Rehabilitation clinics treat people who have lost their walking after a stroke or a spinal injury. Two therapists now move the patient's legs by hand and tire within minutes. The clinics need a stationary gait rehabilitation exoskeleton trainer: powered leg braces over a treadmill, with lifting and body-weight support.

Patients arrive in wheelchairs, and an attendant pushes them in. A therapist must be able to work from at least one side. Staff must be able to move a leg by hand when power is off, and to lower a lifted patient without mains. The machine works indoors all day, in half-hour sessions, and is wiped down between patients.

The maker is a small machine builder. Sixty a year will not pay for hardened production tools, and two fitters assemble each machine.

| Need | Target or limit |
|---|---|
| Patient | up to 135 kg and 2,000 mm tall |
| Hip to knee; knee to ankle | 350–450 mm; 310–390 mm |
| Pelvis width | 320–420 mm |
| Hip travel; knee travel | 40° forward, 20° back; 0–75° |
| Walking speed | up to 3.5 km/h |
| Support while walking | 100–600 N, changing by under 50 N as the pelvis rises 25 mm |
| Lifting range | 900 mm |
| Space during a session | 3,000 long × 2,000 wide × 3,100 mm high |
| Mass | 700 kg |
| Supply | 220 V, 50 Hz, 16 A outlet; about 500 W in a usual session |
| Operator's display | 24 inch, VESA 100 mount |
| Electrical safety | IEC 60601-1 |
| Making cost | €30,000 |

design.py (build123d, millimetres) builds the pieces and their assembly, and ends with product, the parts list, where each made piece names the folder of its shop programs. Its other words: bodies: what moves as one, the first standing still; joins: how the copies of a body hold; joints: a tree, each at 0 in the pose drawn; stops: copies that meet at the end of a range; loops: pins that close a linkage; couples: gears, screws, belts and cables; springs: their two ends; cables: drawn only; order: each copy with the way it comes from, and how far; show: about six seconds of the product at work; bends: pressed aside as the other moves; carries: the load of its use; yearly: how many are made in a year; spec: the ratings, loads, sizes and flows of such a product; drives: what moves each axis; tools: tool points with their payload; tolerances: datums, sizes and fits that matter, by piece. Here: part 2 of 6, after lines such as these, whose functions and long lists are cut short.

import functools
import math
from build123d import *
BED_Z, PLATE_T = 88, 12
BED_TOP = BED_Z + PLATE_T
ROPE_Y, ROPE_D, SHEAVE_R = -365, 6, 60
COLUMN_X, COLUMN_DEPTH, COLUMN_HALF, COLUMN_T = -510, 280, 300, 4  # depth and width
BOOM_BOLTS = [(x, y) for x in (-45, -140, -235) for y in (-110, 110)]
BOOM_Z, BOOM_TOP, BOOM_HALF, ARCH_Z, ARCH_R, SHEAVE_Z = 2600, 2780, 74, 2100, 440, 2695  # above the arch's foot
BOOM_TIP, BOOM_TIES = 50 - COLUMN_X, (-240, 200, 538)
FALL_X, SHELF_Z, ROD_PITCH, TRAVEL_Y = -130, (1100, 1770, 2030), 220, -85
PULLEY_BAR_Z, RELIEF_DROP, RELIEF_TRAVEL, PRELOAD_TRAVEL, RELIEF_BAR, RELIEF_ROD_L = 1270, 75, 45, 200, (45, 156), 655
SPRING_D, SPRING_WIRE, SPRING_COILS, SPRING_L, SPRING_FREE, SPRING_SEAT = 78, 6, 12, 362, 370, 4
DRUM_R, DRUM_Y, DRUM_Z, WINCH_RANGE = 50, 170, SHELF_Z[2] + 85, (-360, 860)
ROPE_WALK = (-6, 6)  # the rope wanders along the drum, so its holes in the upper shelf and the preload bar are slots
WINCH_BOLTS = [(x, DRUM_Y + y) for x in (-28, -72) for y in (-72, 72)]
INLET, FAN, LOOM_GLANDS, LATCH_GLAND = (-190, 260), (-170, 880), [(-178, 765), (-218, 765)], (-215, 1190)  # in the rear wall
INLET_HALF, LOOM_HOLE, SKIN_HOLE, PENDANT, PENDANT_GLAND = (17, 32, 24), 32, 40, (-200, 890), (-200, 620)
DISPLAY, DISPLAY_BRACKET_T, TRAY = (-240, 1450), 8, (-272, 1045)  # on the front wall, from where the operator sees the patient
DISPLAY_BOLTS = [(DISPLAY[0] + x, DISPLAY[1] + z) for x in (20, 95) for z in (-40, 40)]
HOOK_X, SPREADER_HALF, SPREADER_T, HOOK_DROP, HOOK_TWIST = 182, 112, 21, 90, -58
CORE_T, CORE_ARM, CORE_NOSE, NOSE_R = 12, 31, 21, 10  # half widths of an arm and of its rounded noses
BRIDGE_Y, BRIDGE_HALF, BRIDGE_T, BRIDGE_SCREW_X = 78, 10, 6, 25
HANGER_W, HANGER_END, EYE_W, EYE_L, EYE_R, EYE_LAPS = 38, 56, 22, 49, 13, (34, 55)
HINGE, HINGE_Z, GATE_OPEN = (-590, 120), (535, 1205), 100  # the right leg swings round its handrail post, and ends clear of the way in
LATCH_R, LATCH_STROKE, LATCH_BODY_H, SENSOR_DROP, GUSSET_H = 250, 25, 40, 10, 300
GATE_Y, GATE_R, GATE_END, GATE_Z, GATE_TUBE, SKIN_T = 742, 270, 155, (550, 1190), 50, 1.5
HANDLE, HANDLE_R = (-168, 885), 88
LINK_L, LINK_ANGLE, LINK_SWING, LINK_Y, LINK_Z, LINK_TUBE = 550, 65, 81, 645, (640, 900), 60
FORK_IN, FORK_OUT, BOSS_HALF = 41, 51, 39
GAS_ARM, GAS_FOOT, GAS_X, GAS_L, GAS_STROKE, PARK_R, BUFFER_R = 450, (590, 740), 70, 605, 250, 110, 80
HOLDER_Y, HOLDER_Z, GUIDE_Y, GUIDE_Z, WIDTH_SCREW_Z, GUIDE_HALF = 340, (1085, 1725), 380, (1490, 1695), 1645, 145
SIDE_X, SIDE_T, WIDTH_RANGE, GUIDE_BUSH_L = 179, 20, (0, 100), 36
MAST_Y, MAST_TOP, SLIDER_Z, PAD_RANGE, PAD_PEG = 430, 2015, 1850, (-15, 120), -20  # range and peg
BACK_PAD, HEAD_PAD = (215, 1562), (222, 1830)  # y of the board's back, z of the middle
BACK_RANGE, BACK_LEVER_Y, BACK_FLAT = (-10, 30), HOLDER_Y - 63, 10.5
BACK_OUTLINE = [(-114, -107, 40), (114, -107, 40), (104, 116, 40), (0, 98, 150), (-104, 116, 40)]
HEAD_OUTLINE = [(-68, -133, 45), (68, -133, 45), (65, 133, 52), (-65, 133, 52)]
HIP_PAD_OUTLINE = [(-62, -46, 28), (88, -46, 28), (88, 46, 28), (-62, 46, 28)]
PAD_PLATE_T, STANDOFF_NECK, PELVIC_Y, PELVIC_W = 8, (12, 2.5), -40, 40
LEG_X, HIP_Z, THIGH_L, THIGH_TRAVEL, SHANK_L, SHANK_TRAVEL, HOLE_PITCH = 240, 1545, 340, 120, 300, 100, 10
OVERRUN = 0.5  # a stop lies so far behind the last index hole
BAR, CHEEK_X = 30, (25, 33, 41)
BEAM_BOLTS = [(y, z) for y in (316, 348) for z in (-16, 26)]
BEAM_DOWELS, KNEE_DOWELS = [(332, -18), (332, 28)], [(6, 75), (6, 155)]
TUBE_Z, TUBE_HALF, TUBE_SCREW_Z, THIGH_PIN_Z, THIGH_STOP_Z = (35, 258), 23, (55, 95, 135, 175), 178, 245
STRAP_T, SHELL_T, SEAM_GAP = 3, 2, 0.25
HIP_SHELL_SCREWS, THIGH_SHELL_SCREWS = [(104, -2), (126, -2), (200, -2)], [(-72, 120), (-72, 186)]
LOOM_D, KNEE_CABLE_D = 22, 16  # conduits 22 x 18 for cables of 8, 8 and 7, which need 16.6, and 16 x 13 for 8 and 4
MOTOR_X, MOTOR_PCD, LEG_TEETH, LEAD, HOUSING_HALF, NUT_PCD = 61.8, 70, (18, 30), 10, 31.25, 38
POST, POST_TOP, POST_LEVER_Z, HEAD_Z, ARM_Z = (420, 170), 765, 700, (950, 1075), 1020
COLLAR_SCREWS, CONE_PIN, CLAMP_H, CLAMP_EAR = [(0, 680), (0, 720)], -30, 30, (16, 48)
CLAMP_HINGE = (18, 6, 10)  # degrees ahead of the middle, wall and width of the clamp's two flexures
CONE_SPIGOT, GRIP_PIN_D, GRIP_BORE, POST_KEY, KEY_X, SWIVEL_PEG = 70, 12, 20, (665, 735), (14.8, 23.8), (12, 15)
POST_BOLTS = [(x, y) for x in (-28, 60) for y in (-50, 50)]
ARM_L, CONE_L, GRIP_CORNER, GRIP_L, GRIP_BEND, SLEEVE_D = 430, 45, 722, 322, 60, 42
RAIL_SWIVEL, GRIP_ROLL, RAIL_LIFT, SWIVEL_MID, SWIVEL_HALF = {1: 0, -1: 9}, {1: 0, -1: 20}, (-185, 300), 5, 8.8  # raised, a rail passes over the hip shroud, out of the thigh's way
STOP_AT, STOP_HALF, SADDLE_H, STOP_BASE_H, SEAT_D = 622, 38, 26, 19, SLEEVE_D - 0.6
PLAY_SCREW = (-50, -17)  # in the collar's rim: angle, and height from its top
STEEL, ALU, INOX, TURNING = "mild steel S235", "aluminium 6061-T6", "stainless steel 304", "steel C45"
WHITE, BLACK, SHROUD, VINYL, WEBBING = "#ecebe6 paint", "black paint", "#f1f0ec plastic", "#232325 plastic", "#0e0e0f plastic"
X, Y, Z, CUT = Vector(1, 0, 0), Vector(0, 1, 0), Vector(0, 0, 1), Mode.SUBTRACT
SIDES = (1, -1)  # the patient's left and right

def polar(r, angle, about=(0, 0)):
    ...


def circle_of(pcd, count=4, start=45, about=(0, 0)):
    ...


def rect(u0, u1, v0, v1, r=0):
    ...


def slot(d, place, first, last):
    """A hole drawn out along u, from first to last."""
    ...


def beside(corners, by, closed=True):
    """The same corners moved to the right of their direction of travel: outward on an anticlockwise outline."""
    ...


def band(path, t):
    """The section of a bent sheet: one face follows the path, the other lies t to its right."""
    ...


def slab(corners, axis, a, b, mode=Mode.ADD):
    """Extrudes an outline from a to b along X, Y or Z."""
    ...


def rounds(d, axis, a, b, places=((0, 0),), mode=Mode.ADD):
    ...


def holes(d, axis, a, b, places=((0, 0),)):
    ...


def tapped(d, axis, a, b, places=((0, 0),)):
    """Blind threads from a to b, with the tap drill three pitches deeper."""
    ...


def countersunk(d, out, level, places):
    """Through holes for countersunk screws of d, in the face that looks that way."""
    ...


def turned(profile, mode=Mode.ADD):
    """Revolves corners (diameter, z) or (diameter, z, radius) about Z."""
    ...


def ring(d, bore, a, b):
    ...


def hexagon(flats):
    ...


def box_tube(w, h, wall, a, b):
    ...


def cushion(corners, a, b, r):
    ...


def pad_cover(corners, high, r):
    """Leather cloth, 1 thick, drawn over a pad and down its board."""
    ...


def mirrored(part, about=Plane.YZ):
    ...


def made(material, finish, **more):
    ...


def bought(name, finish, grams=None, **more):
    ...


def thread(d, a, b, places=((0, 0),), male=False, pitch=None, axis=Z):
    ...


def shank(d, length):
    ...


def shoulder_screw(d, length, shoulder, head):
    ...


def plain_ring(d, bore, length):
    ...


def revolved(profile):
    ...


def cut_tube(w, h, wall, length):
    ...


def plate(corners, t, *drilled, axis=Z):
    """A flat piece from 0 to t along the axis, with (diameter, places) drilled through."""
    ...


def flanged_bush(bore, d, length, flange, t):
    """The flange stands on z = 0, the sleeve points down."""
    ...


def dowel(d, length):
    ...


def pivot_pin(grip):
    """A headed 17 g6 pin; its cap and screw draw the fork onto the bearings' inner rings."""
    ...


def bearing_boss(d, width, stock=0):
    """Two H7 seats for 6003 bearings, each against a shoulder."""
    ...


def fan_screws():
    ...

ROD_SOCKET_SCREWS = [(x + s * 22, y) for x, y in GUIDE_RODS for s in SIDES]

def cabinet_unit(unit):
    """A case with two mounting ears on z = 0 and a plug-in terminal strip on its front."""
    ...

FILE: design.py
@bought("enclosed medical isolation transformer 220 V 2500 VA with inrush limiter and thermal fuse", "dark grey paint", 19000)
def make_transformer():
    return cabinet_unit("Transformer")


@bought("enclosed power supply 220 V to 48 V 2000 W, 4000 W peak, with brake chopper", "aluminium", 2600)
def make_drive_supply():
    return cabinet_unit("Drive supply")


@bought("enclosed power supply 220 V to 24 V 320 W with battery charger", "aluminium", 1000)
def make_control_supply():
    return cabinet_unit("Control supply")


@bought("sealed lead standby battery 24 V 4.5 Ah with fuse", "black plastic", 3400)
def make_battery():
    return cabinet_unit("Battery")


@bought("mains inlet IEC 60320 C20, 250 V 16 A, with two-pole 12 A breaker switch and filter", "black plastic", 160)
def make_mains_inlet():
    w, h, ear = INLET_HALF
    with BuildPart() as p:
        slab(rect(-ear - 6, ear + 6, -h - 4, h + 4, 4), Z, 0, 3)
        slab(rect(-w, w, -h, h, 2), Z, -55, 0)
        slab(rect(-10, 10, 12, 26), Z, 3, 7)
        slab(rect(-14.5, 14.5, -27, -6, 3.5), Z, -17, 3, CUT)
        holes(4.5, Z, 0, 3, [(-ear, 0), (ear, 0)])
    return p.part


@bought("fan 80 x 25, 24 V 2 W", "black plastic", 80)
def make_fan():
    with BuildPart() as p:
        slab(rect(-40, 40, -40, 40, 4), Z, 0, 25)
        holes(76, Z, 0, 25)
        rounds(32, Z, 0, 22)
        for u, v in ((39, 2), (2, 39)):
            slab(rect(-u, u, -v, v), Z, 0, 3)
        holes(4.5, Z, 0, 25, [(x - FAN[0], z - FAN[1]) for x, z in fan_screws()])
    return p.part


@bought("cable grommet for a 22 hole, bore 15", "black rubber", 3, material="rubber")
def make_grommet():
    return revolved([(15, -6), (22, -6), (22, 0), (28, 0), (26, 3), (15, 3)])


def loom_grommet(hole):
    return revolved([(hole - 5, -6), (hole, -6), (hole, 0), (hole + 6, 0), (hole + 4, 3), (hole - 5, 3)])


@bought("cable grommet for a 32 hole, bore 27", "black rubber", 6, material="rubber")
def make_loom_grommet():
    return loom_grommet(LOOM_HOLE)


@bought("cable grommet for a 40 hole, bore 35", "black rubber", 8, material="rubber")
def make_skin_grommet():
    """The looms pass the gate's skins aslant, in a bend."""
    return loom_grommet(SKIN_HOLE)


@bought("hoist pendant 24 V, hold-to-run keys for up and down", "grey plastic", 140)
def make_hoist_pendant():
    with BuildPart() as p:
        add(cushion(rect(-25, 25, -65, 65, 12), 0, 26, 5))
        rounds(22, Z, 26, 29, [(0, 35), (0, 0)])
        holes(20.1, Z, 0, 3)
    return p.part


@bought("MAGNET 20x3", "zinc steel")
def make_pendant_magnet():
    return revolved([(0, 0), (20, 0), (20, 3), (0, 3)])


def vesa_holes():
    return [(DISPLAY[0] + x, DISPLAY[1] + z) for x in (-50, 50) for z in (-50, 50)]  # VESA 100


TRAY_SCREWS, KEYBOARD_AT, CONSOLE_STOP = [(x, TRAY[1]) for x in (-225, -100)], (-55, -130), (147, -110)


@made(STEEL, WHITE)
def make_display_bracket():
    x, z = DISPLAY
    with BuildPart() as p:
        add(plate(rect(x - 65, x + 110, z - 65, z + 65, 15), DISPLAY_BRACKET_T, (6, DISPLAY_BOLTS), axis=Y))
        countersunk(4, Y, DISPLAY_BRACKET_T, vesa_holes())
    return p.part


@bought("touch display 24 inch, 24 V 25 W, VESA 100", "#20262e plastic", 4200, threads=thread(4, 0, 9, [(x, y) for x in (-50, 50) for y in (-50, 50)]))
def make_display():
    with BuildPart() as p:
        slab(rect(-110, 110, -160, 160, 20), Z, 0, 25)
        slab(rect(-160, 160, -272, 272, 6), Z, 25, 42)
        slab(rect(-149, 149, -261, 261), Z, 41, 42, CUT)
        holes(4, Z, 0, 9, [(x - DISPLAY[0], z - DISPLAY[1]) for x, z in vesa_holes()])
    return p.part


def console_screws():
    return [(CONSOLE_STOP[0] + x, CONSOLE_STOP[1] + y) for x, y in STOP_SCREWS]


@made(STEEL, WHITE)
def make_keyboard_tray():
    with BuildPart() as p:
        slab(band([(0, 15), (0, -35, 6), (-210, -35, 6), (-210, -15)], 3), X, -220, 192)
        holes(5.4, Z, -35, -32, console_screws())
        holes(9, Y, -3, 0, [(x - TRAY[0], 0) for x, _ in TRAY_SCREWS])
    return p.part


@bought("compact cordless keyboard", "black plastic", 400)
def make_keyboard():
    with BuildPart() as p:
        slab(rect(-155, 155, -62, 62, 6), Z, 0, 14)
        with Locations((0, 0, 15)), GridLocations(19, 19, 15, 5):
            Box(16, 16, 4)
    return p.part


# ---------------------------------------------------------------- boom and hoist

BOOM_SHEAVES = [(FALL_X + SHEAVE_R, SHEAVE_Z), (-COLUMN_X - SHEAVE_R, SHEAVE_Z)]
RELEASE, FAIRLEAD_SCREWS, ROPE_OUT = (470, 45), [(0, -27), (0, 27)], BOOM_Z - 45


@made(STEEL, WHITE)
def make_boom_side():
    corners = [(-270, BOOM_Z), (0, BOOM_Z), (0, ARCH_Z), (12, ARCH_Z), (12, BOOM_Z - 20, ARCH_R), (BOOM_TIP, BOOM_Z - 20, 30), (BOOM_TIP, BOOM_TOP), (-270, BOOM_TOP)]
    return plate(corners, 6, (17.2, BOOM_SHEAVES), axis=Y)


@made(STEEL, WHITE)
def make_boom_soffit():
    with BuildPart() as p:
        slab(band([(BOOM_TIP, BOOM_TOP), (BOOM_TIP, BOOM_Z - 20, 30), (12, BOOM_Z - 20, ARCH_R), (12, ARCH_Z)], 3), Y, -BOOM_HALF, BOOM_HALF)
        holes(22, Z, BOOM_Z - 21, BOOM_Z - 16, [(-COLUMN_X, 0)])
        holes(6.6, Z, BOOM_Z - 21, BOOM_Z - 16, [(-COLUMN_X, y) for _, y in FAIRLEAD_SCREWS])
        holes(12, Z, BOOM_Z - 21, BOOM_Z - 16, [RELEASE])
    return p.part


@made(STEEL, WHITE)
def make_boom_foot():
    return plate(rect(-276, 0, -135, 135, 10), 10, (11, BOOM_BOLTS), (60, [(FALL_X, 0)]))


@made(STEEL, WHITE)
def make_boom_tie():
    return plate(rect(-15, 15, -BOOM_HALF, BOOM_HALF), 10, (5, [(0, -45), (0, 45)]))


@made(STEEL, WHITE)
def make_boom_lid():
    with BuildPart() as p:
        slab(band([(-275, BOOM_Z + 1), (-275, BOOM_TOP + 2, 4), (BOOM_TIP, BOOM_TOP + 2)], 2), Y, -BOOM_HALF - 6, BOOM_HALF + 6)
        holes(5.5, Z, BOOM_TOP, BOOM_TOP + 2, [(x, y) for x in BOOM_TIES for y in (-45, 45)])
    return p.part


@bought("pull-cord switch 24 V, M12 neck, for emergency lowering", "black plastic", 30, threads=thread(12, 0, -12, male=True, pitch=1))
def make_release_switch():
    return revolved([(0, -12), (12, -12), (12, 0), (24, 0), (24, 22), (10, 30), (0, 30)])


@bought("eye bolt DIN 580 M6", "zinc steel", 15, threads=thread(6, 0, -10, male=True))
def make_cord_eye():
    with BuildPart() as p:
        turned(shank(6, 10) + [(16, 0), (14, 4), (0, 4)])
        with Locations(Plane((0, 0, 13), z_dir=X)):
            Torus(9, 2.5)
    return p.part


@made("acetal (POM)", "white plastic")
def make_sheave():
    root = 2 * SHEAVE_R - ROPE_D
    half = [(30, 2), (35, 2), (35, 11.5), (36, 12), (root + 18, 12), (root + 18, 4), (root, 4, 4)]
    return revolved(half + [(d, -z, *r) for d, z, *r in half[::-1]])


@made(STEEL, WHITE)
def make_rope_keeper():
    """It stands 2 mm off a sheave's rim, so that a slack rope stays in the groove."""
    return plate(rect(-20, 20, -12.5, 12.5), 17)


@made(TURNING, "zinc steel")
def make_sheave_pin():
    return pivot_pin(2 * BOOM_HALF + 12)


@made(STEEL, "zinc steel")
def make_sheave_spacer():
    return plain_ring(22, 18, BOOM_HALF - 12)


@made(STEEL, "zinc steel")
def make_sheave_distance_ring():
    """Between the inner rings: the pin's screw clamps them without loading the balls."""
    return plain_ring(22, 18, 4)


@bought("four-roller fairlead for 6 mm rope, stainless rollers 14, two M6", "stainless steel", 190, threads=thread(6, 0, 12, FAIRLEAD_SCREWS))
def make_fairlead():
    with BuildPart() as p:
        slab(rect(-24, 24, -35, 35, 4), Z, 0, 34)
        slab(rect(-19, 19, -19, 19, 2), Z, 0, 34, CUT)
        rounds(14, Y, -19, 19, [(s * 11, 9) for s in SIDES])
        rounds(14, X, -19, 19, [(s * 11, 25) for s in SIDES])
        holes(6, Z, 0, 12, FAIRLEAD_SCREWS)
    return p.part


@bought(f"hardened guide shaft 20 h6 x {RELIEF_ROD_L}, one end tapped M8", "steel", 1605, threads=thread(8, 0, 20))
def make_relief_rod():
    return revolved([(0, 20), (8, 20), (8, 0), (20, 0), (20, RELIEF_ROD_L - 1), (18, RELIEF_ROD_L), (0, RELIEF_ROD_L)])


@made(STEEL, "zinc steel")
def make_rod_socket():
    """It slides over a rod's upper end, and takes up what the welded shelves stray in height and place."""
    with BuildPart() as p:
        turned([(21.2, -35), (28, -35), (29, -34.5), (29, 0), (58, 0), (58, 6), (20.1, 6), (20.1, -34.4)])
        holes(7, Z, 0, 6, [(x - FALL_X, 0) for x, _ in ROD_SOCKET_SCREWS[:2]])
    return p.part


@bought("wrapped PTFE-lined bush 20 x 23 x 30", "bronze", 22)
def make_relief_bush():
    return plain_ring(23, 20.08, 30)


FORK_SCREWS = [(x, y) for x in (-20, 20) for y in (-15, 15)]


def relief_bar(seat, *drilled):
    """Two pockets, from the level of seat upward, centre the springs clear of the rods."""
    (x, y), rods = RELIEF_BAR, [(0, s * ROD_PITCH / 2) for s in SIDES]
    with BuildPart() as p:
        add(plate(rect(-x, x, -y, y, 20), 30, (23, rods), (14, [(0, s * SHEAVE_R) for s in SIDES]), *drilled))
        holes(SPRING_D + 2, Z, seat, seat + SPRING_SEAT, rods)
    return p.part


@made(ALU, "aluminium")
def make_pulley_bar():
    return relief_bar(30 - SPRING_SEAT, (6.6, FORK_SCREWS))


@made(ALU, "aluminium")
def make_preload_bar():
    with BuildPart() as p:
        add(relief_bar(0, (24.5, [(0, 0)]), (4, circle_of(NUT_PCD))))
        for s in SIDES:
            slab(slot(14, (0, s * SHEAVE_R), *ROPE_WALK), Z, 0, 30, CUT)
    return p.part


@made(ALU, "aluminium")
def make_sheave_cheek():
    with BuildPart() as p:
        slab([(-25, RELIEF_DROP), (-25, -22, 20), (25, -22, 20), (25, RELIEF_DROP)], X, -7, 7)
        holes(17, X, -7, 7)
        tapped(6, Z, RELIEF_DROP, RELIEF_DROP - 14, [(0, -15), (0, 15)])
    return p.part


@bought("load pin 17 x 54, 5 kN, with amplifier, 24 V", "stainless steel", 130, threads=thread(6, -53.7, -40))
def make_load_pin():
    return revolved([(0, -40), (6, -40), (6, -53.7), (16, -53.7), (16.99, -53), (16.99, 0), (26, 0), (26, 18), (0, 18)])


@made("spring steel", "blackened steel")
def make_relief_spring():
    """2.95 N a mm: the pair relieves 60 to 690 N, which a pelvis that rises and falls 25 mm changes by 37 N."""
    return plain_ring(SPRING_D, SPRING_D - 2 * SPRING_WIRE, SPRING_L)  # the coil's envelope


PRELOAD_DRIVE = "ball screw servo motor 48 V 400 W 1.27 N m with encoder and 1.5 N m brake, screw 12 x 4, stroke 200"


@bought(PRELOAD_DRIVE, BLACK, 1700)
def make_preload_motor():
    with BuildPart() as p:
        slab(rect(-30, 30, -30, 30, 4), Z, 0, 8)
        rounds(58, Z, 8, 135)
        rounds(50, Z, -3, 0)
        holes(12.2, Z, -3, 20)
        holes(5.5, Z, 0, 8, circle_of(MOTOR_PCD))
    return p.part


@bought(PRELOAD_DRIVE, "steel", 310)
def make_preload_screw():
    return revolved([(0, -335), (12, -335), (12, 20), (0, 20)])


def ball_nut():
    with BuildPart() as p:
        turned([(12.2, -8), (48, -8), (48, 0), (23.98, 0), (23.98, 31), (23, 32), (12.2, 32)])
        holes(4.5, Z, -8, 0, circle_of(NUT_PCD))
    return p.part


@bought(PRELOAD_DRIVE, "steel", 170)
def make_preload_nut():
    return ball_nut()


@bought("draw-wire encoder 250 mm, 24 V", "black plastic", 70)
def make_travel_encoder():
    """120 mm of its wire are out at the carriage's lower stop, and 165 at the upper."""
    with BuildPart() as p:
        slab(rect(-32, 32, -14, 14, 3), Z, 0, 2)
        slab(rect(-19, 19, -14, 14, 3), Z, 2, 40)
        holes(4.5, Z, 0, 2, [(-26, 0), (26, 0)])
    return p.part


WINCH = "self-locking worm gear motor 24 V 200 W, 100 N m at 8 rpm, with brake, encoder and limit switches in its motor leads"


@bought(WINCH, "grey paint", 7200)
def make_winch_motor():
    with BuildPart() as p:
        slab(rect(-88, -12, -85, 85, 6), Z, -75, -63)
        slab(rect(-58, 58, -64, 58, 14), X, -88, -12)
        rounds(76, Z, 58, 250, [(-50, 18)])
        holes(25.2, X, -88, -40)
        holes(9, Z, -75, -63, [(x, y - DRUM_Y) for x, y in WINCH_BOLTS])
    return p.part


@bought(WINCH, "steel", 500, threads=thread(6, 80, 65))
def make_winch_shaft():
    with BuildPart() as p:
        turned([(0, -48), (25, -48), (25, 0.5), (32, 0.5), (32, 4), (24.99, 4), (24.99, 79.7), (6, 79.7), (6, 65), (0, 65)])
        slab(rect(9, 15.5, -4, 4), Z, 10, 70)  # DIN 6885 key 8 x 7
    return p.part


@made(ALU, "aluminium")
def make_winch_drum():
    core = 2 * DRUM_R - ROPE_D
    with BuildPart() as p:
        turned([(26, 0), (128, 0), (128, 8), (core, 8), (core, 68), (128, 68), (128, 76), (26, 76), (25, 75.5), (25, 0.5)])
        slab(rect(0, 15.8, -4, 4), Z, 0, 76, CUT)
        holes(7, Z, 68, 76, [(-DRUM_R - 3, 0)])  # the rope's end is swaged behind this hole
    return p.part


@made(INOX, "stainless steel")
def make_drum_cap():
    return plain_ring(40, 6.6, 2)


# ---------------------------------------------------------------- spreader

def dog_bone(waist, arm, reach, r, nose=()):
    """A bar with an arm across each end; nose: further corners (half width, y, radius) at the arms' tips."""
    tip = [(arm, reach, r / 2 if nose else r), *nose]
    end = [(HOOK_X + x, y, q) for x, y, q in tip] + [(HOOK_X - x, y, q) for x, y, q in tip[::-1]] + [(HOOK_X - arm, waist, r)]
    half = [(x, -y, q) for x, y, q in end[::-1]] + end
    return half + [(-x, -y, q) for x, y, q in half]


SPREADER_CORE = dog_bone(32, CORE_ARM, SPREADER_HALF - 20, 10, [(CORE_NOSE, SPREADER_HALF - 14, 5), (CORE_NOSE, SPREADER_HALF, 0)])
SPREADER_OUTLINE, SPREADER_EDGE = dog_bone(48, 38, SPREADER_HALF, 17), 13
BRIDGES = [(s * HOOK_X, end * BRIDGE_Y) for s in SIDES for end in SIDES]
BRIDGE_SCREWS = [(x + s * BRIDGE_SCREW_X, y) for x, y in BRIDGES for s in SIDES]
STRAP_LANES = [rect(s * HOOK_X - CORE_NOSE, s * HOOK_X + CORE_NOSE, -SPREADER_HALF - 20, SPREADER_HALF + 20) for s in SIDES]
FOAM_POCKETS, NOSE_WINDOW = (CORE_T / 2, CORE_T / 2 + STRAP_T, CORE_T / 2 + BRIDGE_T + 3), CORE_T / 2 + 1


@made("structural steel S355", "zinc steel")
def make_spreader_core():
    """A strap lies on the bare steel of each arm, and runs off over its rounded noses."""
    with BuildPart() as p:
        slab(SPREADER_CORE, Z, -CORE_T / 2, CORE_T / 2)
        across = p.edges().group_by(Axis.Z)[-1].group_by(Axis.Y)
        fillet(across[0] + across[-1], NOSE_R)
        holes(12, Z, -CORE_T, CORE_T)
        holes(5, Z, -CORE_T, CORE_T, BRIDGE_SCREWS)
    return p.part


@made(STEEL, "zinc steel")
def make_strap_bridge():
    """It stands astride a hanger strap, squeezes it by 0.5 and shuts it in on the core."""
    with BuildPart() as p:
        add(plate(rect(-CORE_ARM, CORE_ARM, -BRIDGE_HALF, BRIDGE_HALF, 5), BRIDGE_T, (5.5, [(s * BRIDGE_SCREW_X, 0) for s in SIDES])))
        slab(rect(-HANGER_W / 2 - 0.5, HANGER_W / 2 + 0.5, -BRIDGE_HALF, BRIDGE_HALF), Z, 0, STRAP_T - 0.5, CUT)
    return p.part


@made("foam", "grey plastic")
def make_spreader_foam():
    bridges = [rect(x - CORE_ARM, x + CORE_ARM, y - BRIDGE_HALF, y + BRIDGE_HALF, 5) for x, y in BRIDGES]
    with BuildPart() as p:
        add(cushion(beside(SPREADER_OUTLINE, -1), 0, SPREADER_T - 1, SPREADER_EDGE - 1))
        for pockets, depth in zip(([SPREADER_CORE], STRAP_LANES, bridges), FOAM_POCKETS):
            for corners in pockets:
                slab(corners, Z, 0, depth, CUT)
        holes(24, Z, 0, SPREADER_T)
    return p.part


@made("leather", VINYL)
def make_spreader_cover():
    """The seam is left open where the straps come out."""
    with BuildPart() as p:
        add(pad_cover(SPREADER_OUTLINE, SPREADER_T, SPREADER_EDGE))
        for corners in STRAP_LANES:
            slab(corners, Z, 0, NOSE_WINDOW, CUT)
        holes(18, Z, 0, SPREADER_T)
    return p.part


@bought("swaged rope terminal M12 for 6 mm rope", "stainless steel", 30, threads=thread(12, CORE_T / 2 + 3, -22, male=True))
def make_rope_terminal():
    return revolved([(0, -22), (12, -22), (12, 20), (8, 24), (0, 24)])


def over_spreader(y, z, r, down_to):
    return [(y, down_to), (y, z, r), (-y, z, r), (-y, down_to)]


@made("fabric", "#19191a plastic")
def make_hanger_strap():
    """Polyester sling webbing of 20 kN, without a hole: two bridges clamp it on an arm of the core, and it carries two eyes."""
    with BuildPart() as p:
        slab(band(over_spreader(SPREADER_HALF, CORE_T / 2, NOSE_R, -HANGER_END), STRAP_T), X, -HANGER_W / 2, HANGER_W / 2)
    return p.part

@made("fabric", "#19191a plastic")
def make_hanger_eye():
    """Webbing folded round a karabiner; both legs are box-stitched to the strap's end. Each eye is proof-loaded to 2.7 kN."""
    inner, outer = EYE_LAPS
    with BuildPart() as p:
        slab(band([(-1.5, inner), (-1.5, -3, 6), (-22, -EYE_L, EYE_R), (22, -EYE_L, EYE_R), (1.5, -3, 6), (1.5, outer)], 2), X, -HANGER_W / 2, HANGER_W / 2)
        for s in SIDES:  # in the eye its edges are folded in, and it is drawn narrower there
            slab([(s * HANGER_W / 2, -6), (s * EYE_W / 2, -29), (s * EYE_W / 2, -60), (s * HANGER_W / 2, -60)], Y, -30, 30, CUT)
    return p.part


@made("leather", VINYL)
def make_spreader_flap():
    with BuildPart() as p:
        slab(band(over_spreader(SPREADER_HALF + STRAP_T, SPREADER_T, SPREADER_EDGE, 0), 1.5), X, -30, 30)
    return p.part


@bought("screw-gate karabiner 22 kN", "blackened steel", 60)
def make_karabiner():
    with BuildPart() as p:
        with BuildSketch(Plane.YZ, mode=Mode.PRIVATE) as oval:
            with Locations((0, -39)):
                SlotOverall(78, 38, rotation=90)
        with BuildSketch(Plane.XY.offset(-39)):
            with Locations((0, 19)):
                Circle(4)
        sweep(path=oval.sketch.wire())
    return p.part


@bought("screw-gate karabiner 22 kN", "chrome", 6)
def make_karabiner_gate():
    return revolved([(8, -18), (9.5, -18), (11, -16), (11, 16), (9.5, 18), (8, 18)])


@bought("screw-gate karabiner 22 kN", "#f0552d paint", 8)
def make_karabiner_sleeve():
    return revolved([(11, -9), (13, -9), (15, -7), (15, 7), (13, 9), (11, 9)])


# ---------------------------------------------------------------- handrails

@made(STEEL, WHITE)
def make_post_flange():
    return plate(rect(-46, 80, -68, 68, 8), 12, (11, POST_BOLTS), (30, [(0, 0)]))


@made(STEEL, WHITE)
def make_post_tube():
    with BuildPart() as p:
        ring(80, 72, BED_TOP + 12, POST_TOP - 30)
        holes(9, X, -41, -30, [(0, POST_LEVER_Z)])
        holes(8.5, X, 30, 41, COLLAR_SCREWS)
    return p.part


@made(ALU, "aluminium")
def make_post_collar():
    with BuildPart() as p:
        turned([(41.2, -100), (70.5, -100), (71.6, -98), (71.6, -30), (80, -30), (80, -4), (72, 0), (41.2, 0), (40.2, -0.5), (40.2, -99.5)])
        holes(8, X, -41, -15, [(0, POST_LEVER_Z - POST_TOP)])
        slab(rect(0, KEY_X[1], -7.02, 7.02), Z, -100, 0, CUT)
        holes(8.5, X, 15, 41, [(y, z - POST_TOP) for y, z in COLLAR_SCREWS])
        with Locations(Plane((*polar(30, PLAY_SCREW[0]), PLAY_SCREW[1]), z_dir=(*polar(1, PLAY_SCREW[0]), 0))):
            Cylinder(3, 24, mode=CUT)
    return p.part


SLIDE_END = POST_KEY[0] - RAIL_LIFT[1] - 12
# The collar's key runs in the keyway, which lies where a load on the grip bends the slide least; it also stops the lift
KEYWAY, KEYWAY_DEPTH = rect(-7.03, 7.03, POST_KEY[0] - RAIL_LIFT[1], POST_KEY[1] - RAIL_LIFT[0] + 2, 7.03), 5.5
# A dog point in this slot keeps the head on and stops its swivel
SWIVEL_PLAY, SWIVEL_DEPTH = round(20 * math.sin(math.asin(SWIVEL_PEG[0] / 40) + math.radians(SWIVEL_HALF)), 2), 7.5
SWIVEL_SLOT = slot(SWIVEL_PEG[0] + 0.2, (0, ARM_Z + SWIVEL_PEG[1]), *(s * (SWIVEL_PEG[0] / 2 + 0.1 - SWIVEL_PLAY) for s in SIDES))


@made(TURNING, "chrome")
def make_post_slide():
    with BuildPart() as p:
        rounds(40, Z, SLIDE_END, HEAD_Z[1] - 15)
        tapped(8, Z, SLIDE_END, SLIDE_END + 18)
        slab(KEYWAY, X, 20 - KEYWAY_DEPTH, 21, CUT)
        slab(SWIVEL_SLOT, Y, 20 - SWIVEL_DEPTH, 21, CUT)
    return p.part


@bought("sliding parallel key 14 x 9 x 70, two holes tapped M8", "steel", 60, threads=thread(8, KEY_X[1], KEY_X[0], COLLAR_SCREWS, axis=X))
def make_post_key():
    with BuildPart() as p:
        slab(rect(-7, 7, *POST_KEY, 7), X, *KEY_X)
        holes(8, X, *KEY_X, COLLAR_SCREWS)
    return p.part


@bought("set screw with dog point DIN 915 M16x20, with thread lock", "blackened steel", 21, threads=thread(16, 0, -12, male=True))
def make_swivel_peg():
    with BuildPart() as p:
        turned([(0, -20), (SWIVEL_PEG[0], -20), (SWIVEL_PEG[0], -12), (16, -11), (16, 0), (0, 0)])
        slab(hexagon(8), Z, -6.4, 0, CUT)
    return p.part


@made("acetal (POM)", "white plastic")
def make_slide_piston():
    return revolved([(8.5, 0), (70.4, 0), (71.4, 0.5), (71.4, 14.5), (70.4, 15), (8.5, 15)])


@bought("wide washer 8.4 x 30 x 2", "zinc steel", 10)
def make_piston_washer():
    return plain_ring(30, 8.4, 2)


@made(STEEL, WHITE)
def make_rail_head():
    low, high = HEAD_Z[0] + CLAMP_H - ARM_Z, HEAD_Z[1] - ARM_Z
    with BuildPart() as p:
        turned([(41.2, low), (68, low), (70, low + 1), (70, high - 1), (68, high), (34, high), (34, high - 15), (40.2, high - 15), (40.2, low + 0.5)])
        holes(16, Y, 15, 36, [(0, SWIVEL_PEG[1])])
    return p.part


@made("structural steel S355", WHITE)
def make_swivel_clamp():
    """A slit ring, welded under the head at the front only; its jaws swing on two flexures, which take 0.8 kN to close.
    150 N on the ball-bearing lever, 14.7 N m, draw it with 12 kN: it holds 220 N m, or 250 N at the grip's end."""
    (half, lever), (ahead, wall, width) = CLAMP_EAR, CLAMP_HINGE
    with BuildPart() as p:
        rounds(70, Z, 0, CLAMP_H)
        slab(rect(-half, half, 25, lever + 13, 3), Z, 0, CLAMP_H)
        fillet(p.edges().filter_by(Axis.Z).filter_by_position(Axis.Y, 30, 35), 5)
        holes(40.1, Z, 0, CLAMP_H)
        with BuildSketch():
            for angle in (-ahead, 180 + ahead):
                with Locations(polar(20, angle)):
                    SlotOverall(2 * (15 - wall), width, rotation=angle)
        extrude(amount=CLAMP_H, mode=CUT)
        slab(rect(-4.4, 4.4, 0, lever + 15), Z, 0, CLAMP_H, CUT)
        slab(rect(-40, 40, -18, lever + 15), Z, CLAMP_H - 1, CLAMP_H, CUT)
        holes(13, X, 0, half, [(lever, CLAMP_H / 2)])
        holes(12, X, -half, 0, [(lever, CLAMP_H / 2)])
    return p.part


@bought("domed plug for a 34 bore", "black plastic", 10, material="PP")
def make_head_plug():
    return revolved([(0, -10), (34.1, -10), (34.1, 0), (54, 0), (50, 2), (24, 4), (0, 4)])


@made(STEEL, WHITE)
def make_rail_arm():
    with BuildPart() as p:
        rounds(60, X, 17, ARM_L)
        holes(54, X, 17, ARM_L)
        holes(70, Z, -31, 31)
        holes(GRIP_PIN_D, Z, -31, 31, [(ARM_L + CONE_PIN, 0)])
    return p.part


@made(ALU, "#dededb paint")
def make_rail_cone():
    with BuildPart() as p:
        turned([(32.1, -CONE_SPIGOT), (52.6, -CONE_SPIGOT), (53.75, 2 - CONE_SPIGOT), (53.75, 0), (62, 0), (62, 22), (46, CONE_L), (33, CONE_L), (32.1, CONE_L - 0.5)])
        holes(8, X, 10, 32, [(0, 11)])
        holes(GRIP_PIN_D, X, -32, 32, [(0, CONE_PIN)])
    return p.part


def mitred(d, bore, length):
    """A tube from its mitre at the origin along z; the corner's inside is toward +x."""
    with BuildPart() as p:
        ring(d, bore, -d, length)
        split(bisect_by=Plane((0, 0, 0), z_dir=(-math.tan(math.radians(GRIP_BEND / 2)), 0, 1)))
    return p.part


@made("structural steel S355", BLACK)
def make_grip_tube():
    return mitred(32, GRIP_BORE, GRIP_L)


def grip_stem(s):
    """The hole for the cross pin sets the grip's roll."""
    with BuildPart() as p:
        add(mitred(32, GRIP_BORE, GRIP_CORNER - ARM_L + CONE_SPIGOT))
        with Locations(Plane((0, 0, GRIP_CORNER - ARM_L - CONE_PIN), z_dir=(*polar(1, GRIP_ROLL[s] - 90), 0))):
            Cylinder(GRIP_PIN_D / 2, 40, mode=CUT)
    return p.part


@made("structural steel S355", BLACK)
def make_left_grip_stem():
    return grip_stem(1)


@made("structural steel S355", BLACK)
def make_right_grip_stem():
    return grip_stem(-1)


@bought("ISO2338 12x60", "steel")
def make_grip_pin():
    return dowel(GRIP_PIN_D, 60)


@made("rubber NBR", "#252526 rubber")
def make_stem_sleeve():
    return mitred(SLEEVE_D, 32, GRIP_CORNER - ARM_L - CONE_L)


@made("rubber NBR", "#252526 rubber")
def make_grip_sleeve():
    return mitred(SLEEVE_D, 32, GRIP_L)


@bought("end plug for tube 32 x 6", "#252526 plastic", 12, material="PP")
def make_grip_plug():
    return revolved([(0, -15), (GRIP_BORE + 0.1, -15), (GRIP_BORE + 0.1, 0), (43, 0), (43, 10, 5), (0, 10)])


STOP_CLAMP_SCREWS, STOP_SCREWS = [(x, y) for x in (-29, 29) for y in (-14, 14)], [(x, y) for x in (-30, 30) for y in (-30, 30)]


def stop_clamp(high):
    slab(rect(-STOP_HALF, STOP_HALF, -STOP_HALF, STOP_HALF, 4), Z, math.copysign(0.5, high), high)
    holes(SEAT_D, Y, -STOP_HALF, STOP_HALF)


@made("acetal (POM)", "#1c1c1d plastic")
def make_stop_saddle():
    with BuildPart() as p:
        stop_clamp(SADDLE_H)
        tapped(5, Z, 0.5, 16, STOP_CLAMP_SCREWS)
        tapped(4, Z, SADDLE_H, SADDLE_H - 12, STOP_SCREWS)
    return p.part


@made("acetal (POM)", "#1c1c1d plastic")
def make_stop_clamp_cap():
    with BuildPart() as p:
        stop_clamp(-42)
        holes(5.5, Z, -42, 0, STOP_CLAMP_SCREWS)
        holes(9.5, Z, -42, -13, STOP_CLAMP_SCREWS)
    return p.part


STOP_SWITCH = "emergency stop palm switch, two break contacts 24 V, pull to reset"


@bought(STOP_SWITCH, "#1c1c1d plastic", 60)
def make_stop_switch_base():
    return plate(rect(-STOP_HALF - 1, STOP_HALF + 1, -STOP_HALF - 1, STOP_HALF + 1, 7), STOP_BASE_H, (4.5, STOP_SCREWS))


@bought(STOP_SWITCH, "#e9c21c plastic", 110)
def make_stop_switch():
    with BuildPart() as p:
        add(cushion(rect(-STOP_HALF - 1, STOP_HALF + 1, -STOP_HALF - 1, STOP_HALF + 1, 7), 0, 24, 3))
        rounds(56, Z, 24, 28)
        holes(22.3, Z, 10, 28)
        holes(4.5, Z, 0, 24, STOP_SCREWS)
        holes(8, Z, 6, 24, STOP_SCREWS)
    return p.part


@bought(STOP_SWITCH, "#d9182b plastic", 40)
def make_stop_button():
    return revolved([(0, 14), (22.1, 14), (22.1, 32), (78, 32), (78, 72, 35), (0, 72)])


# ---------------------------------------------------------------- gate and parallelogram

HINGE_SCREWS = [(-21, 0), (21, 0)]
HINGE_REACH = HINGE[1] - ROPE_Y - COLUMN_HALF
GATE_STOP_D, GATE_STOP_R, LUG_Z = 16, 56, (HINGE_Z[0] - 2 * PLATE_T - 3, HINGE_Z[1] + 2 * PLATE_T + 4)
LATCH_Z, LATCH_POST, LATCH_SENSOR_SCREWS = LUG_Z[1] + 4, 48, [(0, -35), (0, -55)]  # from the latch pin


@made(STEEL, WHITE)
def make_upper_hinge_lug():
    """A quadrant: the gate's latch drops into one radial slot when it is shut, and into the other when it is open."""
    rim, half = LATCH_R + 22, GATE_OPEN / 2
    crest, end = polar(rim / math.cos(math.radians(half)), 90 + half), polar(30, 180 + GATE_OPEN, polar(rim, 90 + GATE_OPEN))
    with BuildPart() as p:
        add(plate([(-195, -HINGE_REACH), (60, -HINGE_REACH), (60, 40, 60), (25, 120, 60), (25, rim, 15), (*crest, rim), (*end, 15)], PLATE_T,
                  (25, [(0, 0)]), (6, HINGE_SCREWS), (GATE_STOP_D, [polar(GATE_STOP_R, -50)]), (4.5, [(x, LATCH_R + y) for x, y in LATCH_SENSOR_SCREWS])))
        slab([(-215, 45, 15), (-95, 45, 15), (-45, 95, 15), (-45, 215, 15), (-165, 165, 100)], Z, 0, PLATE_T, CUT)
        with BuildSketch():
            with PolarLocations(LATCH_R, 2, 90, 2 * GATE_OPEN):
                SlotOverall(16, 12.2)
        extrude(amount=PLATE_T, mode=CUT)
    return p.part


@made(STEEL, WHITE)
def make_latch_post():
    return cut_tube(40, 40, 3, LATCH_Z - GATE_Z[1])


@made(STEEL, WHITE, threads=thread(20, PLATE_T, 0, pitch=1.5))
def make_latch_plate():
    return plate(rect(-25, 25, -22, LATCH_POST + 25, 6), PLATE_T, (20, [(0, 0)]))


@bought("two-channel inductive safety sensor 24 V, flat case, range 4", "yellow plastic", 45, threads=thread(4, 0, -10, LATCH_SENSOR_SCREWS))
def make_latch_sensor():
    """It sees the latch pin's tip only when the gate is shut and latched."""
    with BuildPart() as p:
        slab(rect(-13, 13, -65, 13, 3), Z, -14, 0)
        slab(rect(-13, 13, -20, 13), Z, -3, 0, CUT)
        holes(4, Z, -10, 0, LATCH_SENSOR_SCREWS)
    return p.part


@bought(f"spacer sleeve 4.3 x 8 x {SENSOR_DROP}", "aluminium", 1)
def make_sensor_spacer():
    """Two hang the latch sensor so low that the quadrant's steel lies outside its field."""
    return plain_ring(8, 4.3, SENSOR_DROP)


@made(STEEL, WHITE)
def make_lower_hinge_lug():
    return plate([(-95, -HINGE_REACH), (60, -HINGE_REACH), (60, 40, 25), (-60, 40, 25)], PLATE_T, (25, [(0, 0)]), (6, HINGE_SCREWS))


@made(STEEL, WHITE)
def make_hinge_gusset():
    return plate([(0, 0), (0, -GUSSET_H), (12, -GUSSET_H), (HINGE_REACH + 15, -12), (HINGE_REACH + 15, 0)], 10, axis=X)


@made(TURNING, "zinc steel")
def make_hinge_pin():
    with BuildPart() as p:
        turned([(0, -36), (23, -36), (24.97, -34), (24.97, 0), (54, 0), (54, 5), (52, 6), (0, 6)])
        holes(6.6, Z, 0, 6, HINGE_SCREWS)
    return p.part


@bought("flanged sintered bronze bush 25 x 32 x 18", "bronze", 50, material="sintered bronze")
def make_hinge_bush():
    return flanged_bush(25.2, 32, 15, 40, 3)


@made(STEEL, WHITE)
def make_gate_stile():
    return cut_tube(60, 60, 3, HINGE_Z[1] - HINGE_Z[0])


@made(STEEL, WHITE)
def make_stile_foot():
    return plate(rect(-34, 34, -34, 34, 6), PLATE_T, (32, [(0, 0)]))


@made(STEEL, WHITE)
def make_latch_sector():
    """A stop screw runs in the arc, and ends the gate's swing where the latch drops in."""
    with BuildPart() as p:
        rounds(160, Z, 0, PLATE_T)
        holes(32, Z, 0, PLATE_T)
        with BuildSketch():
            with BuildLine(mode=Mode.PRIVATE):
                arc = CenterArc((0, 0), GATE_STOP_R, -49.5 - GATE_OPEN, GATE_OPEN - 1)
            SlotArc(arc, GATE_STOP_D + 2)
        extrude(amount=PLATE_T, mode=CUT)
    return p.part


GATE_PATH = [(HINGE[0], HINGE[1] + 30), (HINGE[0], GATE_Y, GATE_R), (GATE_END, GATE_Y)]
GATE_FACE = GATE_Y - GATE_TUBE / 2
HANDLE_POSTS = circle_of(2 * HANDLE_R, 2, 45, HANDLE)
GATE_LOOM_Z = (700, 660)  # left and right loom
UPRIGHT_X, UPRIGHT_HOLES = (46, -46, -280), [(4, z) for z in GATE_LOOM_Z]
GATE_LOOM_IN, GATE_LOOM_OUT = list(zip((HINGE[1] + 280, HINGE[1] + 220), GATE_LOOM_Z)), list(zip((112, -112), GATE_LOOM_Z))
LINK_CLIP, HOLDER_CLIP, CLIP_LEAN = 260, {1: (412, 1234), -1: (420, 1270)}, 55  # the holder's clips lead the looms rearward, away from the cuffs


@made(STEEL, WHITE)
def make_gate_rail():
    with BuildPart() as p:
        with BuildLine() as path:
            FilletPolyline(*[c[:2] for c in GATE_PATH], radius=GATE_R)
        with BuildSketch(Plane(GATE_PATH[0], x_dir=X, z_dir=Y)):
            RectangleRounded(GATE_TUBE, GATE_TUBE, 4)
            RectangleRounded(GATE_TUBE - 6, GATE_TUBE - 6, 1, mode=CUT)
        sweep(path=path.wire())
        holes(7, Y, GATE_Y + 20, GATE_Y + 25, [(x, 0) for x, _ in BACK_SKIN_SCREWS[0][::2]])
        holes(7, X, HINGE[0] - 25, HINGE[0] - 20, [(y, 0) for y, _ in BACK_SKIN_SCREWS[1][::2]])
    return p.part


@made(STEEL, WHITE)
def make_gate_upright():
    with BuildPart() as p:
        box_tube(GATE_TUBE, GATE_TUBE, 3, GATE_Z[0] + GATE_TUBE, GATE_Z[1] - GATE_TUBE)
        holes(LOOM_HOLE, X, -GATE_TUBE, GATE_TUBE, UPRIGHT_HOLES)
    return p.part


@made(STEEL, WHITE)
def make_gate_front_skin():
    with BuildPart() as p:
        slab(band(beside(GATE_PATH, GATE_TUBE / 2, False), SKIN_T), Z, GATE_Z[0] + 3, GATE_Z[1] - 3)
        for s in SIDES:
            slab(rect(s * (FORK_IN - 7), s * (FORK_OUT + 7), 603, 1047, 4), Y, GATE_FACE - 5, GATE_FACE, CUT)
        holes(SKIN_HOLE, Y, GATE_FACE - 5, GATE_FACE, GATE_LOOM_OUT)
        holes(6.6, Y, GATE_FACE - 5, GATE_FACE, HANDLE_POSTS)
    return p.part


BACK_SKIN_SCREWS = [[(u, z) for u in along for z in (GATE_Z[0] + 25, GATE_Z[1] - 25)] for along in ((-210, 120), (HINGE[1] + 70, HINGE[1] + 320))]


@made(STEEL, WHITE)
def make_gate_back_skin():
    with BuildPart() as p:
        slab(band(beside(GATE_PATH, -GATE_TUBE / 2 - SKIN_T, False), SKIN_T), Z, GATE_Z[0] + 3, GATE_Z[1] - 3)
        holes(5.5, Y, GATE_Y, GATE_Y + 30, BACK_SKIN_SCREWS[0])
        holes(5.5, X, HINGE[0] - 30, HINGE[0], BACK_SKIN_SCREWS[1])
        holes(SKIN_HOLE, X, HINGE[0] - 30, HINGE[0], GATE_LOOM_IN)
    return p.part


@made(STEEL, WHITE)
def make_gate_end():
    return plate(rect(-26.5, 26.5, *GATE_Z, 4), 3, axis=X)


@made(STEEL, "#e2622b paint")
def make_handle_half():
    with BuildPart() as p:
        with BuildSketch(Plane.XZ):
            with Locations((HANDLE_R, 0)):
                Circle(11)
                Circle(9, mode=CUT)
        revolve(axis=Axis.Z, revolution_arc=180)
    return p.part


@made(STEEL, "#e2622b paint")
def make_handle_post():
    with BuildPart() as p:
        rounds(14, Z, 0, 32)
        tapped(6, Z, 0, 14)
    return p.part


def on_link(k, along, across=0, angle=LINK_ANGLE):
    """(y, z) of a point of the lower (0) or upper (1) link."""
    return polar(across, 90 - angle, polar(along, 180 - angle, (LINK_Y, LINK_Z[k])))


BUFFERS = [on_link(1, BUFFER_R, LINK_TUBE / 2 + 12), on_link(0, BUFFER_R, -LINK_TUBE / 2 - 12, LINK_ANGLE - LINK_SWING)]


def link_bracket(pin, *drilled):
    corners = [(GATE_FACE, 610), (GATE_FACE, 1040), (570, 1040, 25), (555, 555, 20), (660, 555, 20), (700, 610, 10)]
    return plate(corners, 10, (pin + 0.2, [(LINK_Y, z) for z in LINK_Z]), (10, [GAS_FOOT]), (9, BUFFERS), *drilled, axis=X)


@made(STEEL, WHITE)
def make_link_bracket():
    return link_bracket(17)


@made(STEEL, WHITE, threads=thread(20, 10, 0, [on_link(1, PARK_R)], pitch=1.5, axis=X))
def make_park_bracket():
    return link_bracket(22, (20, [on_link(1, PARK_R)]))


@made(STEEL, "zinc steel")
def make_buffer_bar():
    with BuildPart() as p:
        rounds(18, Z, -FORK_IN, FORK_IN)
        for s in SIDES:
            tapped(8, Z, s * FORK_IN, s * (FORK_IN - 16))
    return p.part


@made("rubber NR", "black rubber")
def make_buffer_sleeve():
    return plain_ring(24, 18, 70)


@made(STEEL, WHITE)
def make_parallel_link():
    with BuildPart() as p:
        box_tube(LINK_TUBE, LINK_TUBE, 3, -32, LINK_L + 32)
        holes(45, X, -30, 30, [(0, 0), (0, LINK_L)])
        holes(20, X, -30, 30, [(0, GAS_ARM)])
        holes(12.2, X, -30, 30, [(0, PARK_R)])
        holes(7, X, -30, 30, [(0, LINK_CLIP)])
    return p.part


CLIP_EYE = (LOOM_D / 2 + 9, LOOM_D / 2 + 2)


@bought("cushioned P-clip DIN 3016 for a 22 loom", "blackened steel", 12)
def make_loom_clip():
    with BuildPart() as p:
        slab(rect(-6, CLIP_EYE[0], -6, 6), Z, 0, 2)
        rounds(LOOM_D + 4, Y, -6, 6, [CLIP_EYE])
        holes(LOOM_D + 0.4, Y, -6, 6, [CLIP_EYE])
        holes(5.3, Z, 0, 2)
    return p.part


@made(STEEL, WHITE)
def make_link_boss(stock=0):
    """Its seats are bored after welding."""
    return bearing_boss(45, 2 * BOSS_HALF, stock)


@made(STEEL, "zinc steel")
def make_link_spacer():
    return plain_ring(22, 18, 2 * BOSS_HALF - 20)


@made(TURNING, "zinc steel")
def make_link_pin():
    """Its shoulder clamps the inner rings to one cheek and slides in the other, which leaves the welded fork 2 mm of room."""
    tip, shoulder = 1.3 - 2 * FORK_OUT, BOSS_HALF - FORK_OUT
    with BuildPart() as p:
        turned([(0, tip), (15.8, tip), (16.99, tip + 0.7), (16.99, shoulder), (21.2, shoulder), (21.97, shoulder + 0.4), (21.97, 2.5), (21, 3), (0, 3)])
        tapped(6, Z, tip, tip + 12.7)
    return p.part


@bought("support ring 17 x 22 x 2", "steel", material="spring steel")
def make_link_shim():
    return plain_ring(22, 17.1, FORK_IN - BOSS_HALF)


@made(STEEL, WHITE)
def make_link_cross_bar():
    with BuildPart() as p:
        rounds(20, Z, -FORK_OUT, FORK_OUT)
        chamfer(p.edges().filter_by(GeomType.CIRCLE), 0.5)
        for s in SIDES:
            tapped(10, Z, s * FORK_OUT, s * (FORK_OUT - 20))
    return p.part


@bought("shoulder screw ISO 7379 12 x 25, M10", "blackened steel", 46, threads=thread(10, 0, -16, male=True))
def make_shoulder_screw():
    return shoulder_screw(10, 16, 25, 18)


@made("acetal (POM)", "black plastic")
def make_eye_spacer():
    return plain_ring(18, 12.2, 12.8)


GAS_SPRING = f"damped gas spring 800 N with release valve, 28 x 14, stroke {GAS_STROKE}, {GAS_L} between eyes"


@bought(GAS_SPRING, BLACK, 620)
def make_gas_strut_cylinder():
    with BuildPart() as p:
        turned([(0, 8), (11, 8), (11, 22), (28, 26), (28, 330), (14.1, 330), (14.1, 40), (0, 40)])
        rounds(24, X, -5.9, 5.9)
        holes(12.1, X, -6, 6)
    return p.part


@bought(GAS_SPRING, "chrome", 370)
def make_gas_strut_rod():
    with BuildPart() as p:
        turned([(0, 8), (11, 8), (11, 20), (14, 22), (14, 312), (0, 312)])
        rounds(24, X, -5.9, 5.9)
        holes(12.1, X, -6, 6)
    return p.part


# ---------------------------------------------------------------- pelvic frame and pads

HOLDER_PINS = [on_link(k, LINK_L) for k in (0, 1)]
GUIDES = [(GUIDE_Y, z) for z in GUIDE_Z]
WIDTH_SCREW = (GUIDE_Y, WIDTH_SCREW_Z)


@made(STEEL, WHITE)
def make_pelvic_holder():
    w = FORK_IN + 4
    with BuildPart() as p:
        slab(band([(-w, HOLDER_Y + 95), (-w, HOLDER_Y, 8), (w, HOLDER_Y, 8), (w, HOLDER_Y + 95)], -4), Z, *HOLDER_Z)
        holes(17.2, X, -w, 0, HOLDER_PINS)
        holes(22.2, X, 0, w, HOLDER_PINS)
        holes(40.3, X, -w, w, GUIDES + [WIDTH_SCREW])
        holes(7, X, -w, 0, HOLDER_CLIP.values())
        holes(5, Y, HOLDER_Y, HOLDER_Y + 4, [(s * 26, HOLDER_Z[0] + 10) for s in SIDES])
    return p.part


@made(STEEL, WHITE)
def make_pin_doubler():
    return plain_ring(44, 17.2, 6)


@made(STEEL, WHITE)
def make_shoulder_doubler():
    return plain_ring(44, 22.2, 6)


@made(STEEL, WHITE)
def make_holder_cap():
    return plate(rect(-45, 45, 0, 112, 8), 6)


@made(STEEL, WHITE)
def make_pelvic_plate():
    return plate(rect(-140, 140, 1465, 1672, 12), 3, axis=Y)


@made(STEEL, WHITE)
def make_guide_tube(stock=0):
    """The three tubes' seats are bored after welding, each side in one set-up."""
    half = [(28, GUIDE_HALF - 40), (30 - stock, GUIDE_HALF - 40), (30 - stock, GUIDE_HALF - (1 + stock) / 2), (31, GUIDE_HALF), (40, GUIDE_HALF)]
    with BuildPart() as p:
        turned(half + [(d, -z) for d, z in half[::-1]])
        holes(8, Y, -20, 20)
    return p.part


@bought("ISO2338 8x40", "steel")
def make_width_stop_pin():
    return dowel(8, 40)


@made("phosphor bronze", "bronze")
def make_guide_bush():
    return revolved([(20.14, -GUIDE_BUSH_L), (29, -GUIDE_BUSH_L), (30.06, 1 - GUIDE_BUSH_L), (30.06, 0), (35, 0), (35, 4), (21, 4), (20.14, 3.5)])  # pressing closes the bore by 0.03


@made("phosphor bronze", "bronze", threads=thread(16, 3, -26))
def make_width_nut():
    return flanged_bush(16, 30.06, 26, 35, 3)


GUIDE_ROD_L, WIDTH_SCREW_L = SIDE_X - (GUIDE_HALF - GUIDE_BUSH_L - WIDTH_RANGE[1]), SIDE_X + WIDTH_RANGE[0] - 4


@made("hardened shaft steel", "steel")
def make_guide_rod():
    with BuildPart() as p:
        rounds(20, Z, -GUIDE_ROD_L, 12)
        chamfer(p.edges().filter_by(GeomType.CIRCLE), 0.8)
        tapped(8, Z, 12, -4)
        tapped(6, Z, -GUIDE_ROD_L, 14 - GUIDE_ROD_L)
    return p.part


@made("stainless steel 303", "stainless steel", threads=thread(16, -8, -WIDTH_SCREW_L, male=True))
def make_width_screw():
    with BuildPart() as p:
        turned([(0, -WIDTH_SCREW_L), (13, -WIDTH_SCREW_L), (16, 1.5 - WIDTH_SCREW_L), (16, -0.1), (11.97, -0.1), (11.97, 99.5), (11, 100), (0, 100)])
        slab(rect(5, 7, -6, 6), Z, 78, 100, CUT)  # flat for the handwheel's set screw
    return p.part


@bought("set collar, bore 12, M6", "aluminium", 18, threads=thread(6, 6, 14, [(0, 7)], axis=X))
def make_width_collar():
    with BuildPart() as p:
        ring(28, 12, 0, 14)
        holes(6, X, 0, 14, [(0, 7)])
    return p.part


@bought("spoked handwheel 90, bore 12", "black plastic", 110, threads=thread(5, 6, 14, [(0, 7)], axis=X))
def make_handwheel():
    with BuildPart() as p:
        turned([(0, 22), (12, 22), (12, 0), (28, 0), (28, 30, 3), (0, 30)])
        turned([(68, 14, 5), (90, 14, 5), (90, 36, 5), (68, 36, 5)])
        with Locations((0, 0, 25)), PolarLocations(24, 3, 60):
            Box(26, 12, 7)
        holes(5, X, 4, 14, [(0, 7)])
    return p.part


@bought("ball knob 34 on an M8 stud", "black plastic", 45, threads=thread(8, 30, 0, male=True))
def make_lock_knob():
    with BuildPart() as p:
        turned([(0, 0), (6.5, 0), (8, 0.8), (8, 30), (13, 30), (13, 58), (0, 58)])
        with Locations((0, 0, 70)):
            Sphere(17)
    return p.part


@made(ALU, WHITE)
def make_left_side_plate():
    with BuildPart() as p:
        slab([(304, 1464, 6), (405, 1464, 6), (405, 1715, 6), (352, 1715, 6), (352, 1628, 10), (304, 1615, 6)], X, 0, SIDE_T)
        holes(20.02, X, 0, 12, GUIDES)
        holes(9, X, 0, SIDE_T, GUIDES)
        holes(12.03, X, 0, SIDE_T, [WIDTH_SCREW])
        holes(8, X, 0, SIDE_T, [(y, HIP_Z + z) for y, z in BEAM_BOLTS])
        holes(10.02, X, 0, SIDE_T, [(y, HIP_Z + z) for y, z in BEAM_DOWELS])
        holes(8, Y, 352, GUIDE_Y, [(SIDE_T / 2, WIDTH_SCREW_Z)])
        holes(8, Z, 1464, GUIDE_Z[0], [(7, GUIDE_Y)])
    return p.part


@made(ALU, WHITE)
def make_right_side_plate():
    return mirrored(make_left_side_plate())


def stop_slot(first, last):
    """The slot for an M6 stop screw that travels from first to last."""
    return rect(-3.5, 3.5, first - 3 - OVERRUN, last + 3 + OVERRUN, 3.5)


MAST_SLOT = stop_slot(*(SLIDER_Z + PAD_PEG + end for end in PAD_RANGE))
PAD_STEPS = range(PAD_RANGE[0], PAD_RANGE[1] + 1, 15)
MAST_TICKS, TICK_HALF, TICK_W, TICK_DEPTH = [SLIDER_Z + 35 + k for k in PAD_STEPS], 6, 1.5, 0.4  # read at the slider's top edge


@made(STEEL, WHITE)
def make_pad_mast():
    with BuildPart() as p:
        box_tube(BAR, BAR, 2, HOLDER_Z[1] + 6, MAST_TOP)
        holes(6.2, X, -15, -12, [(0, SLIDER_Z + 15 + k) for k in PAD_STEPS])
        holes(5, X, -15, -12, [(0, HOLDER_Z[1] + z) for z in (22, 44)])
        slab(MAST_SLOT, Y, 12, 15, CUT)
        for z in MAST_TICKS:
            slab(rect(-TICK_HALF, TICK_HALF, z - TICK_W / 2, z + TICK_W / 2, TICK_W / 2), Y, -BAR / 2, TICK_DEPTH - BAR / 2, CUT)
    return p.part


@bought("end plug for square tube 30 x 2", "white plastic", 5, material="PP")
def make_mast_plug():
    with BuildPart() as p:
        slab(rect(-15, 15, -15, 15, 3), Z, 0, 3)
        slab(rect(-13.05, 13.05, -13.05, 13.05, 1.5), Z, -10, 0)
    return p.part


TUBE_OUTSIDE, TUBE_INSIDE = rect(-CHEEK_X[0], CHEEK_X[0], -TUBE_HALF, TUBE_HALF, 2), rect(-15.2, 15.2, -15.2, 15.2, 0.5)


def leg_tube(a, b):
    """The extrusion in which a 30 square bar slides."""
    slab(TUBE_OUTSIDE, Z, a, b)
    slab(TUBE_INSIDE, Z, a, b, CUT)


@made("aluminium 6063-T6", "#e4e4e1 paint", threads=thread(12, -TUBE_HALF, -15.2, [(0, HEAD_PAD[1] - SLIDER_Z)], axis=Y))
def make_pad_slider():
    with BuildPart() as p:
        leg_tube(-45, 35)
        holes(10, X, -25, -15, [(0, 15)])
        holes(6, Y, 15, TUBE_HALF, [(0, PAD_PEG)])
        holes(12, Y, -TUBE_HALF, -15, [(0, HEAD_PAD[1] - SLIDER_Z)])
    return p.part


@made(STEEL, WHITE)
def make_pad_socket():
    with BuildPart() as p:
        turned([(25.2, 0), (40, 0), (40, 79), (38, 80), (26.2, 80), (25.2, 79.5)])
        holes(8, X, 8, 21, [(0, 60)])
    return p.part


PAD_SCREWS, HEAD_STEM_L = circle_of(46), MAST_Y - TUBE_HALF - HEAD_PAD[0]


def pad_stem(end):
    with BuildPart() as p:
        turned([(0, 0), (58, 0), (58, 6), (25, 6)] + end)
        holes(4.5, Z, 0, 6, PAD_SCREWS)
    return p.part


@made(ALU, "aluminium")
def make_back_pad_stem():
    """The clamp lever bears on the flat, whose ends stop the pad."""
    lever = BACK_LEVER_Y - BACK_PAD[0]
    with BuildPart() as p:
        add(pad_stem([(25, 109), (23, 110), (0, 110)]))
        slab(rect(-13, 13, lever + BACK_RANGE[0] - 4, lever + BACK_RANGE[1] + 4), Y, BACK_FLAT, 13, CUT)
    return p.part


@made(ALU, "aluminium", threads=thread(12, HEAD_STEM_L, HEAD_STEM_L - 20))
def make_head_pad_stem():
    with BuildPart() as p:
        add(pad_stem([(25, HEAD_STEM_L), (0, HEAD_STEM_L)]))
        tapped(12, Z, HEAD_STEM_L, HEAD_STEM_L - 22)
    return p.part


@bought("ROD M12x25", "zinc steel")
def make_stem_stud():
    return revolved([(0, -25), (12, -25), (12, 0), (0, 0)])


BOARD_T, BACK_T, HEAD_T, HIP_PAD_T, PAD_EDGE = 12, 58, 50, 39, 22


@made("plywood", BLACK)
def make_back_pad_board():
    return plate(beside(BACK_OUTLINE, -1), BOARD_T, (3, PAD_SCREWS))


@made("foam", "grey plastic")
def make_back_pad_foam():
    return cushion(beside(BACK_OUTLINE, -1), BOARD_T, BACK_T - 1, PAD_EDGE - 1)


@made("leather", VINYL)
def make_back_pad_cover():
    return pad_cover(BACK_OUTLINE, BACK_T, PAD_EDGE)

@made("plywood", BLACK)
def make_head_pad_board():
    return plate(beside(HEAD_OUTLINE, -1), BOARD_T, (3, PAD_SCREWS))


@made("foam", "grey plastic")
def make_head_pad_foam():
    return cushion(beside(HEAD_OUTLINE, -1), BOARD_T, HEAD_T - 1, PAD_EDGE - 1)


@made("leather", VINYL)
def make_head_pad_cover():
    return pad_cover(HEAD_OUTLINE, HEAD_T, PAD_EDGE)


@made(ALU, WHITE)
def make_hip_pad_plate():
    """Its tail is bolted to the hip cheek through three standoffs, and yields at 96 N m: 660 N of inward pull at the strap."""
    end = HIP_SHELL_SCREWS[-1][0] + 14
    tail = [(88, -22, 4), (130, -22, 30), (end, -12, 10), (end, 12, 10), (130, 22, 30), (88, 22, 4)]
    rear = [(y, z, 20) for y, z, _ in HIP_PAD_OUTLINE[1:3]]
    return plate([HIP_PAD_OUTLINE[0], rear[0], *tail, rear[1], HIP_PAD_OUTLINE[3]], PAD_PLATE_T,
                 (6.6, [(y, 0) for y, _ in HIP_SHELL_SCREWS]), (4, [(PELVIC_Y + across, along) for along, across in HOOP_SCREWS]))


@made("foam", "grey plastic")
def make_hip_pad_foam():
    return cushion(beside(HIP_PAD_OUTLINE, -1), 0, HIP_PAD_T - 1, PAD_EDGE - 1)
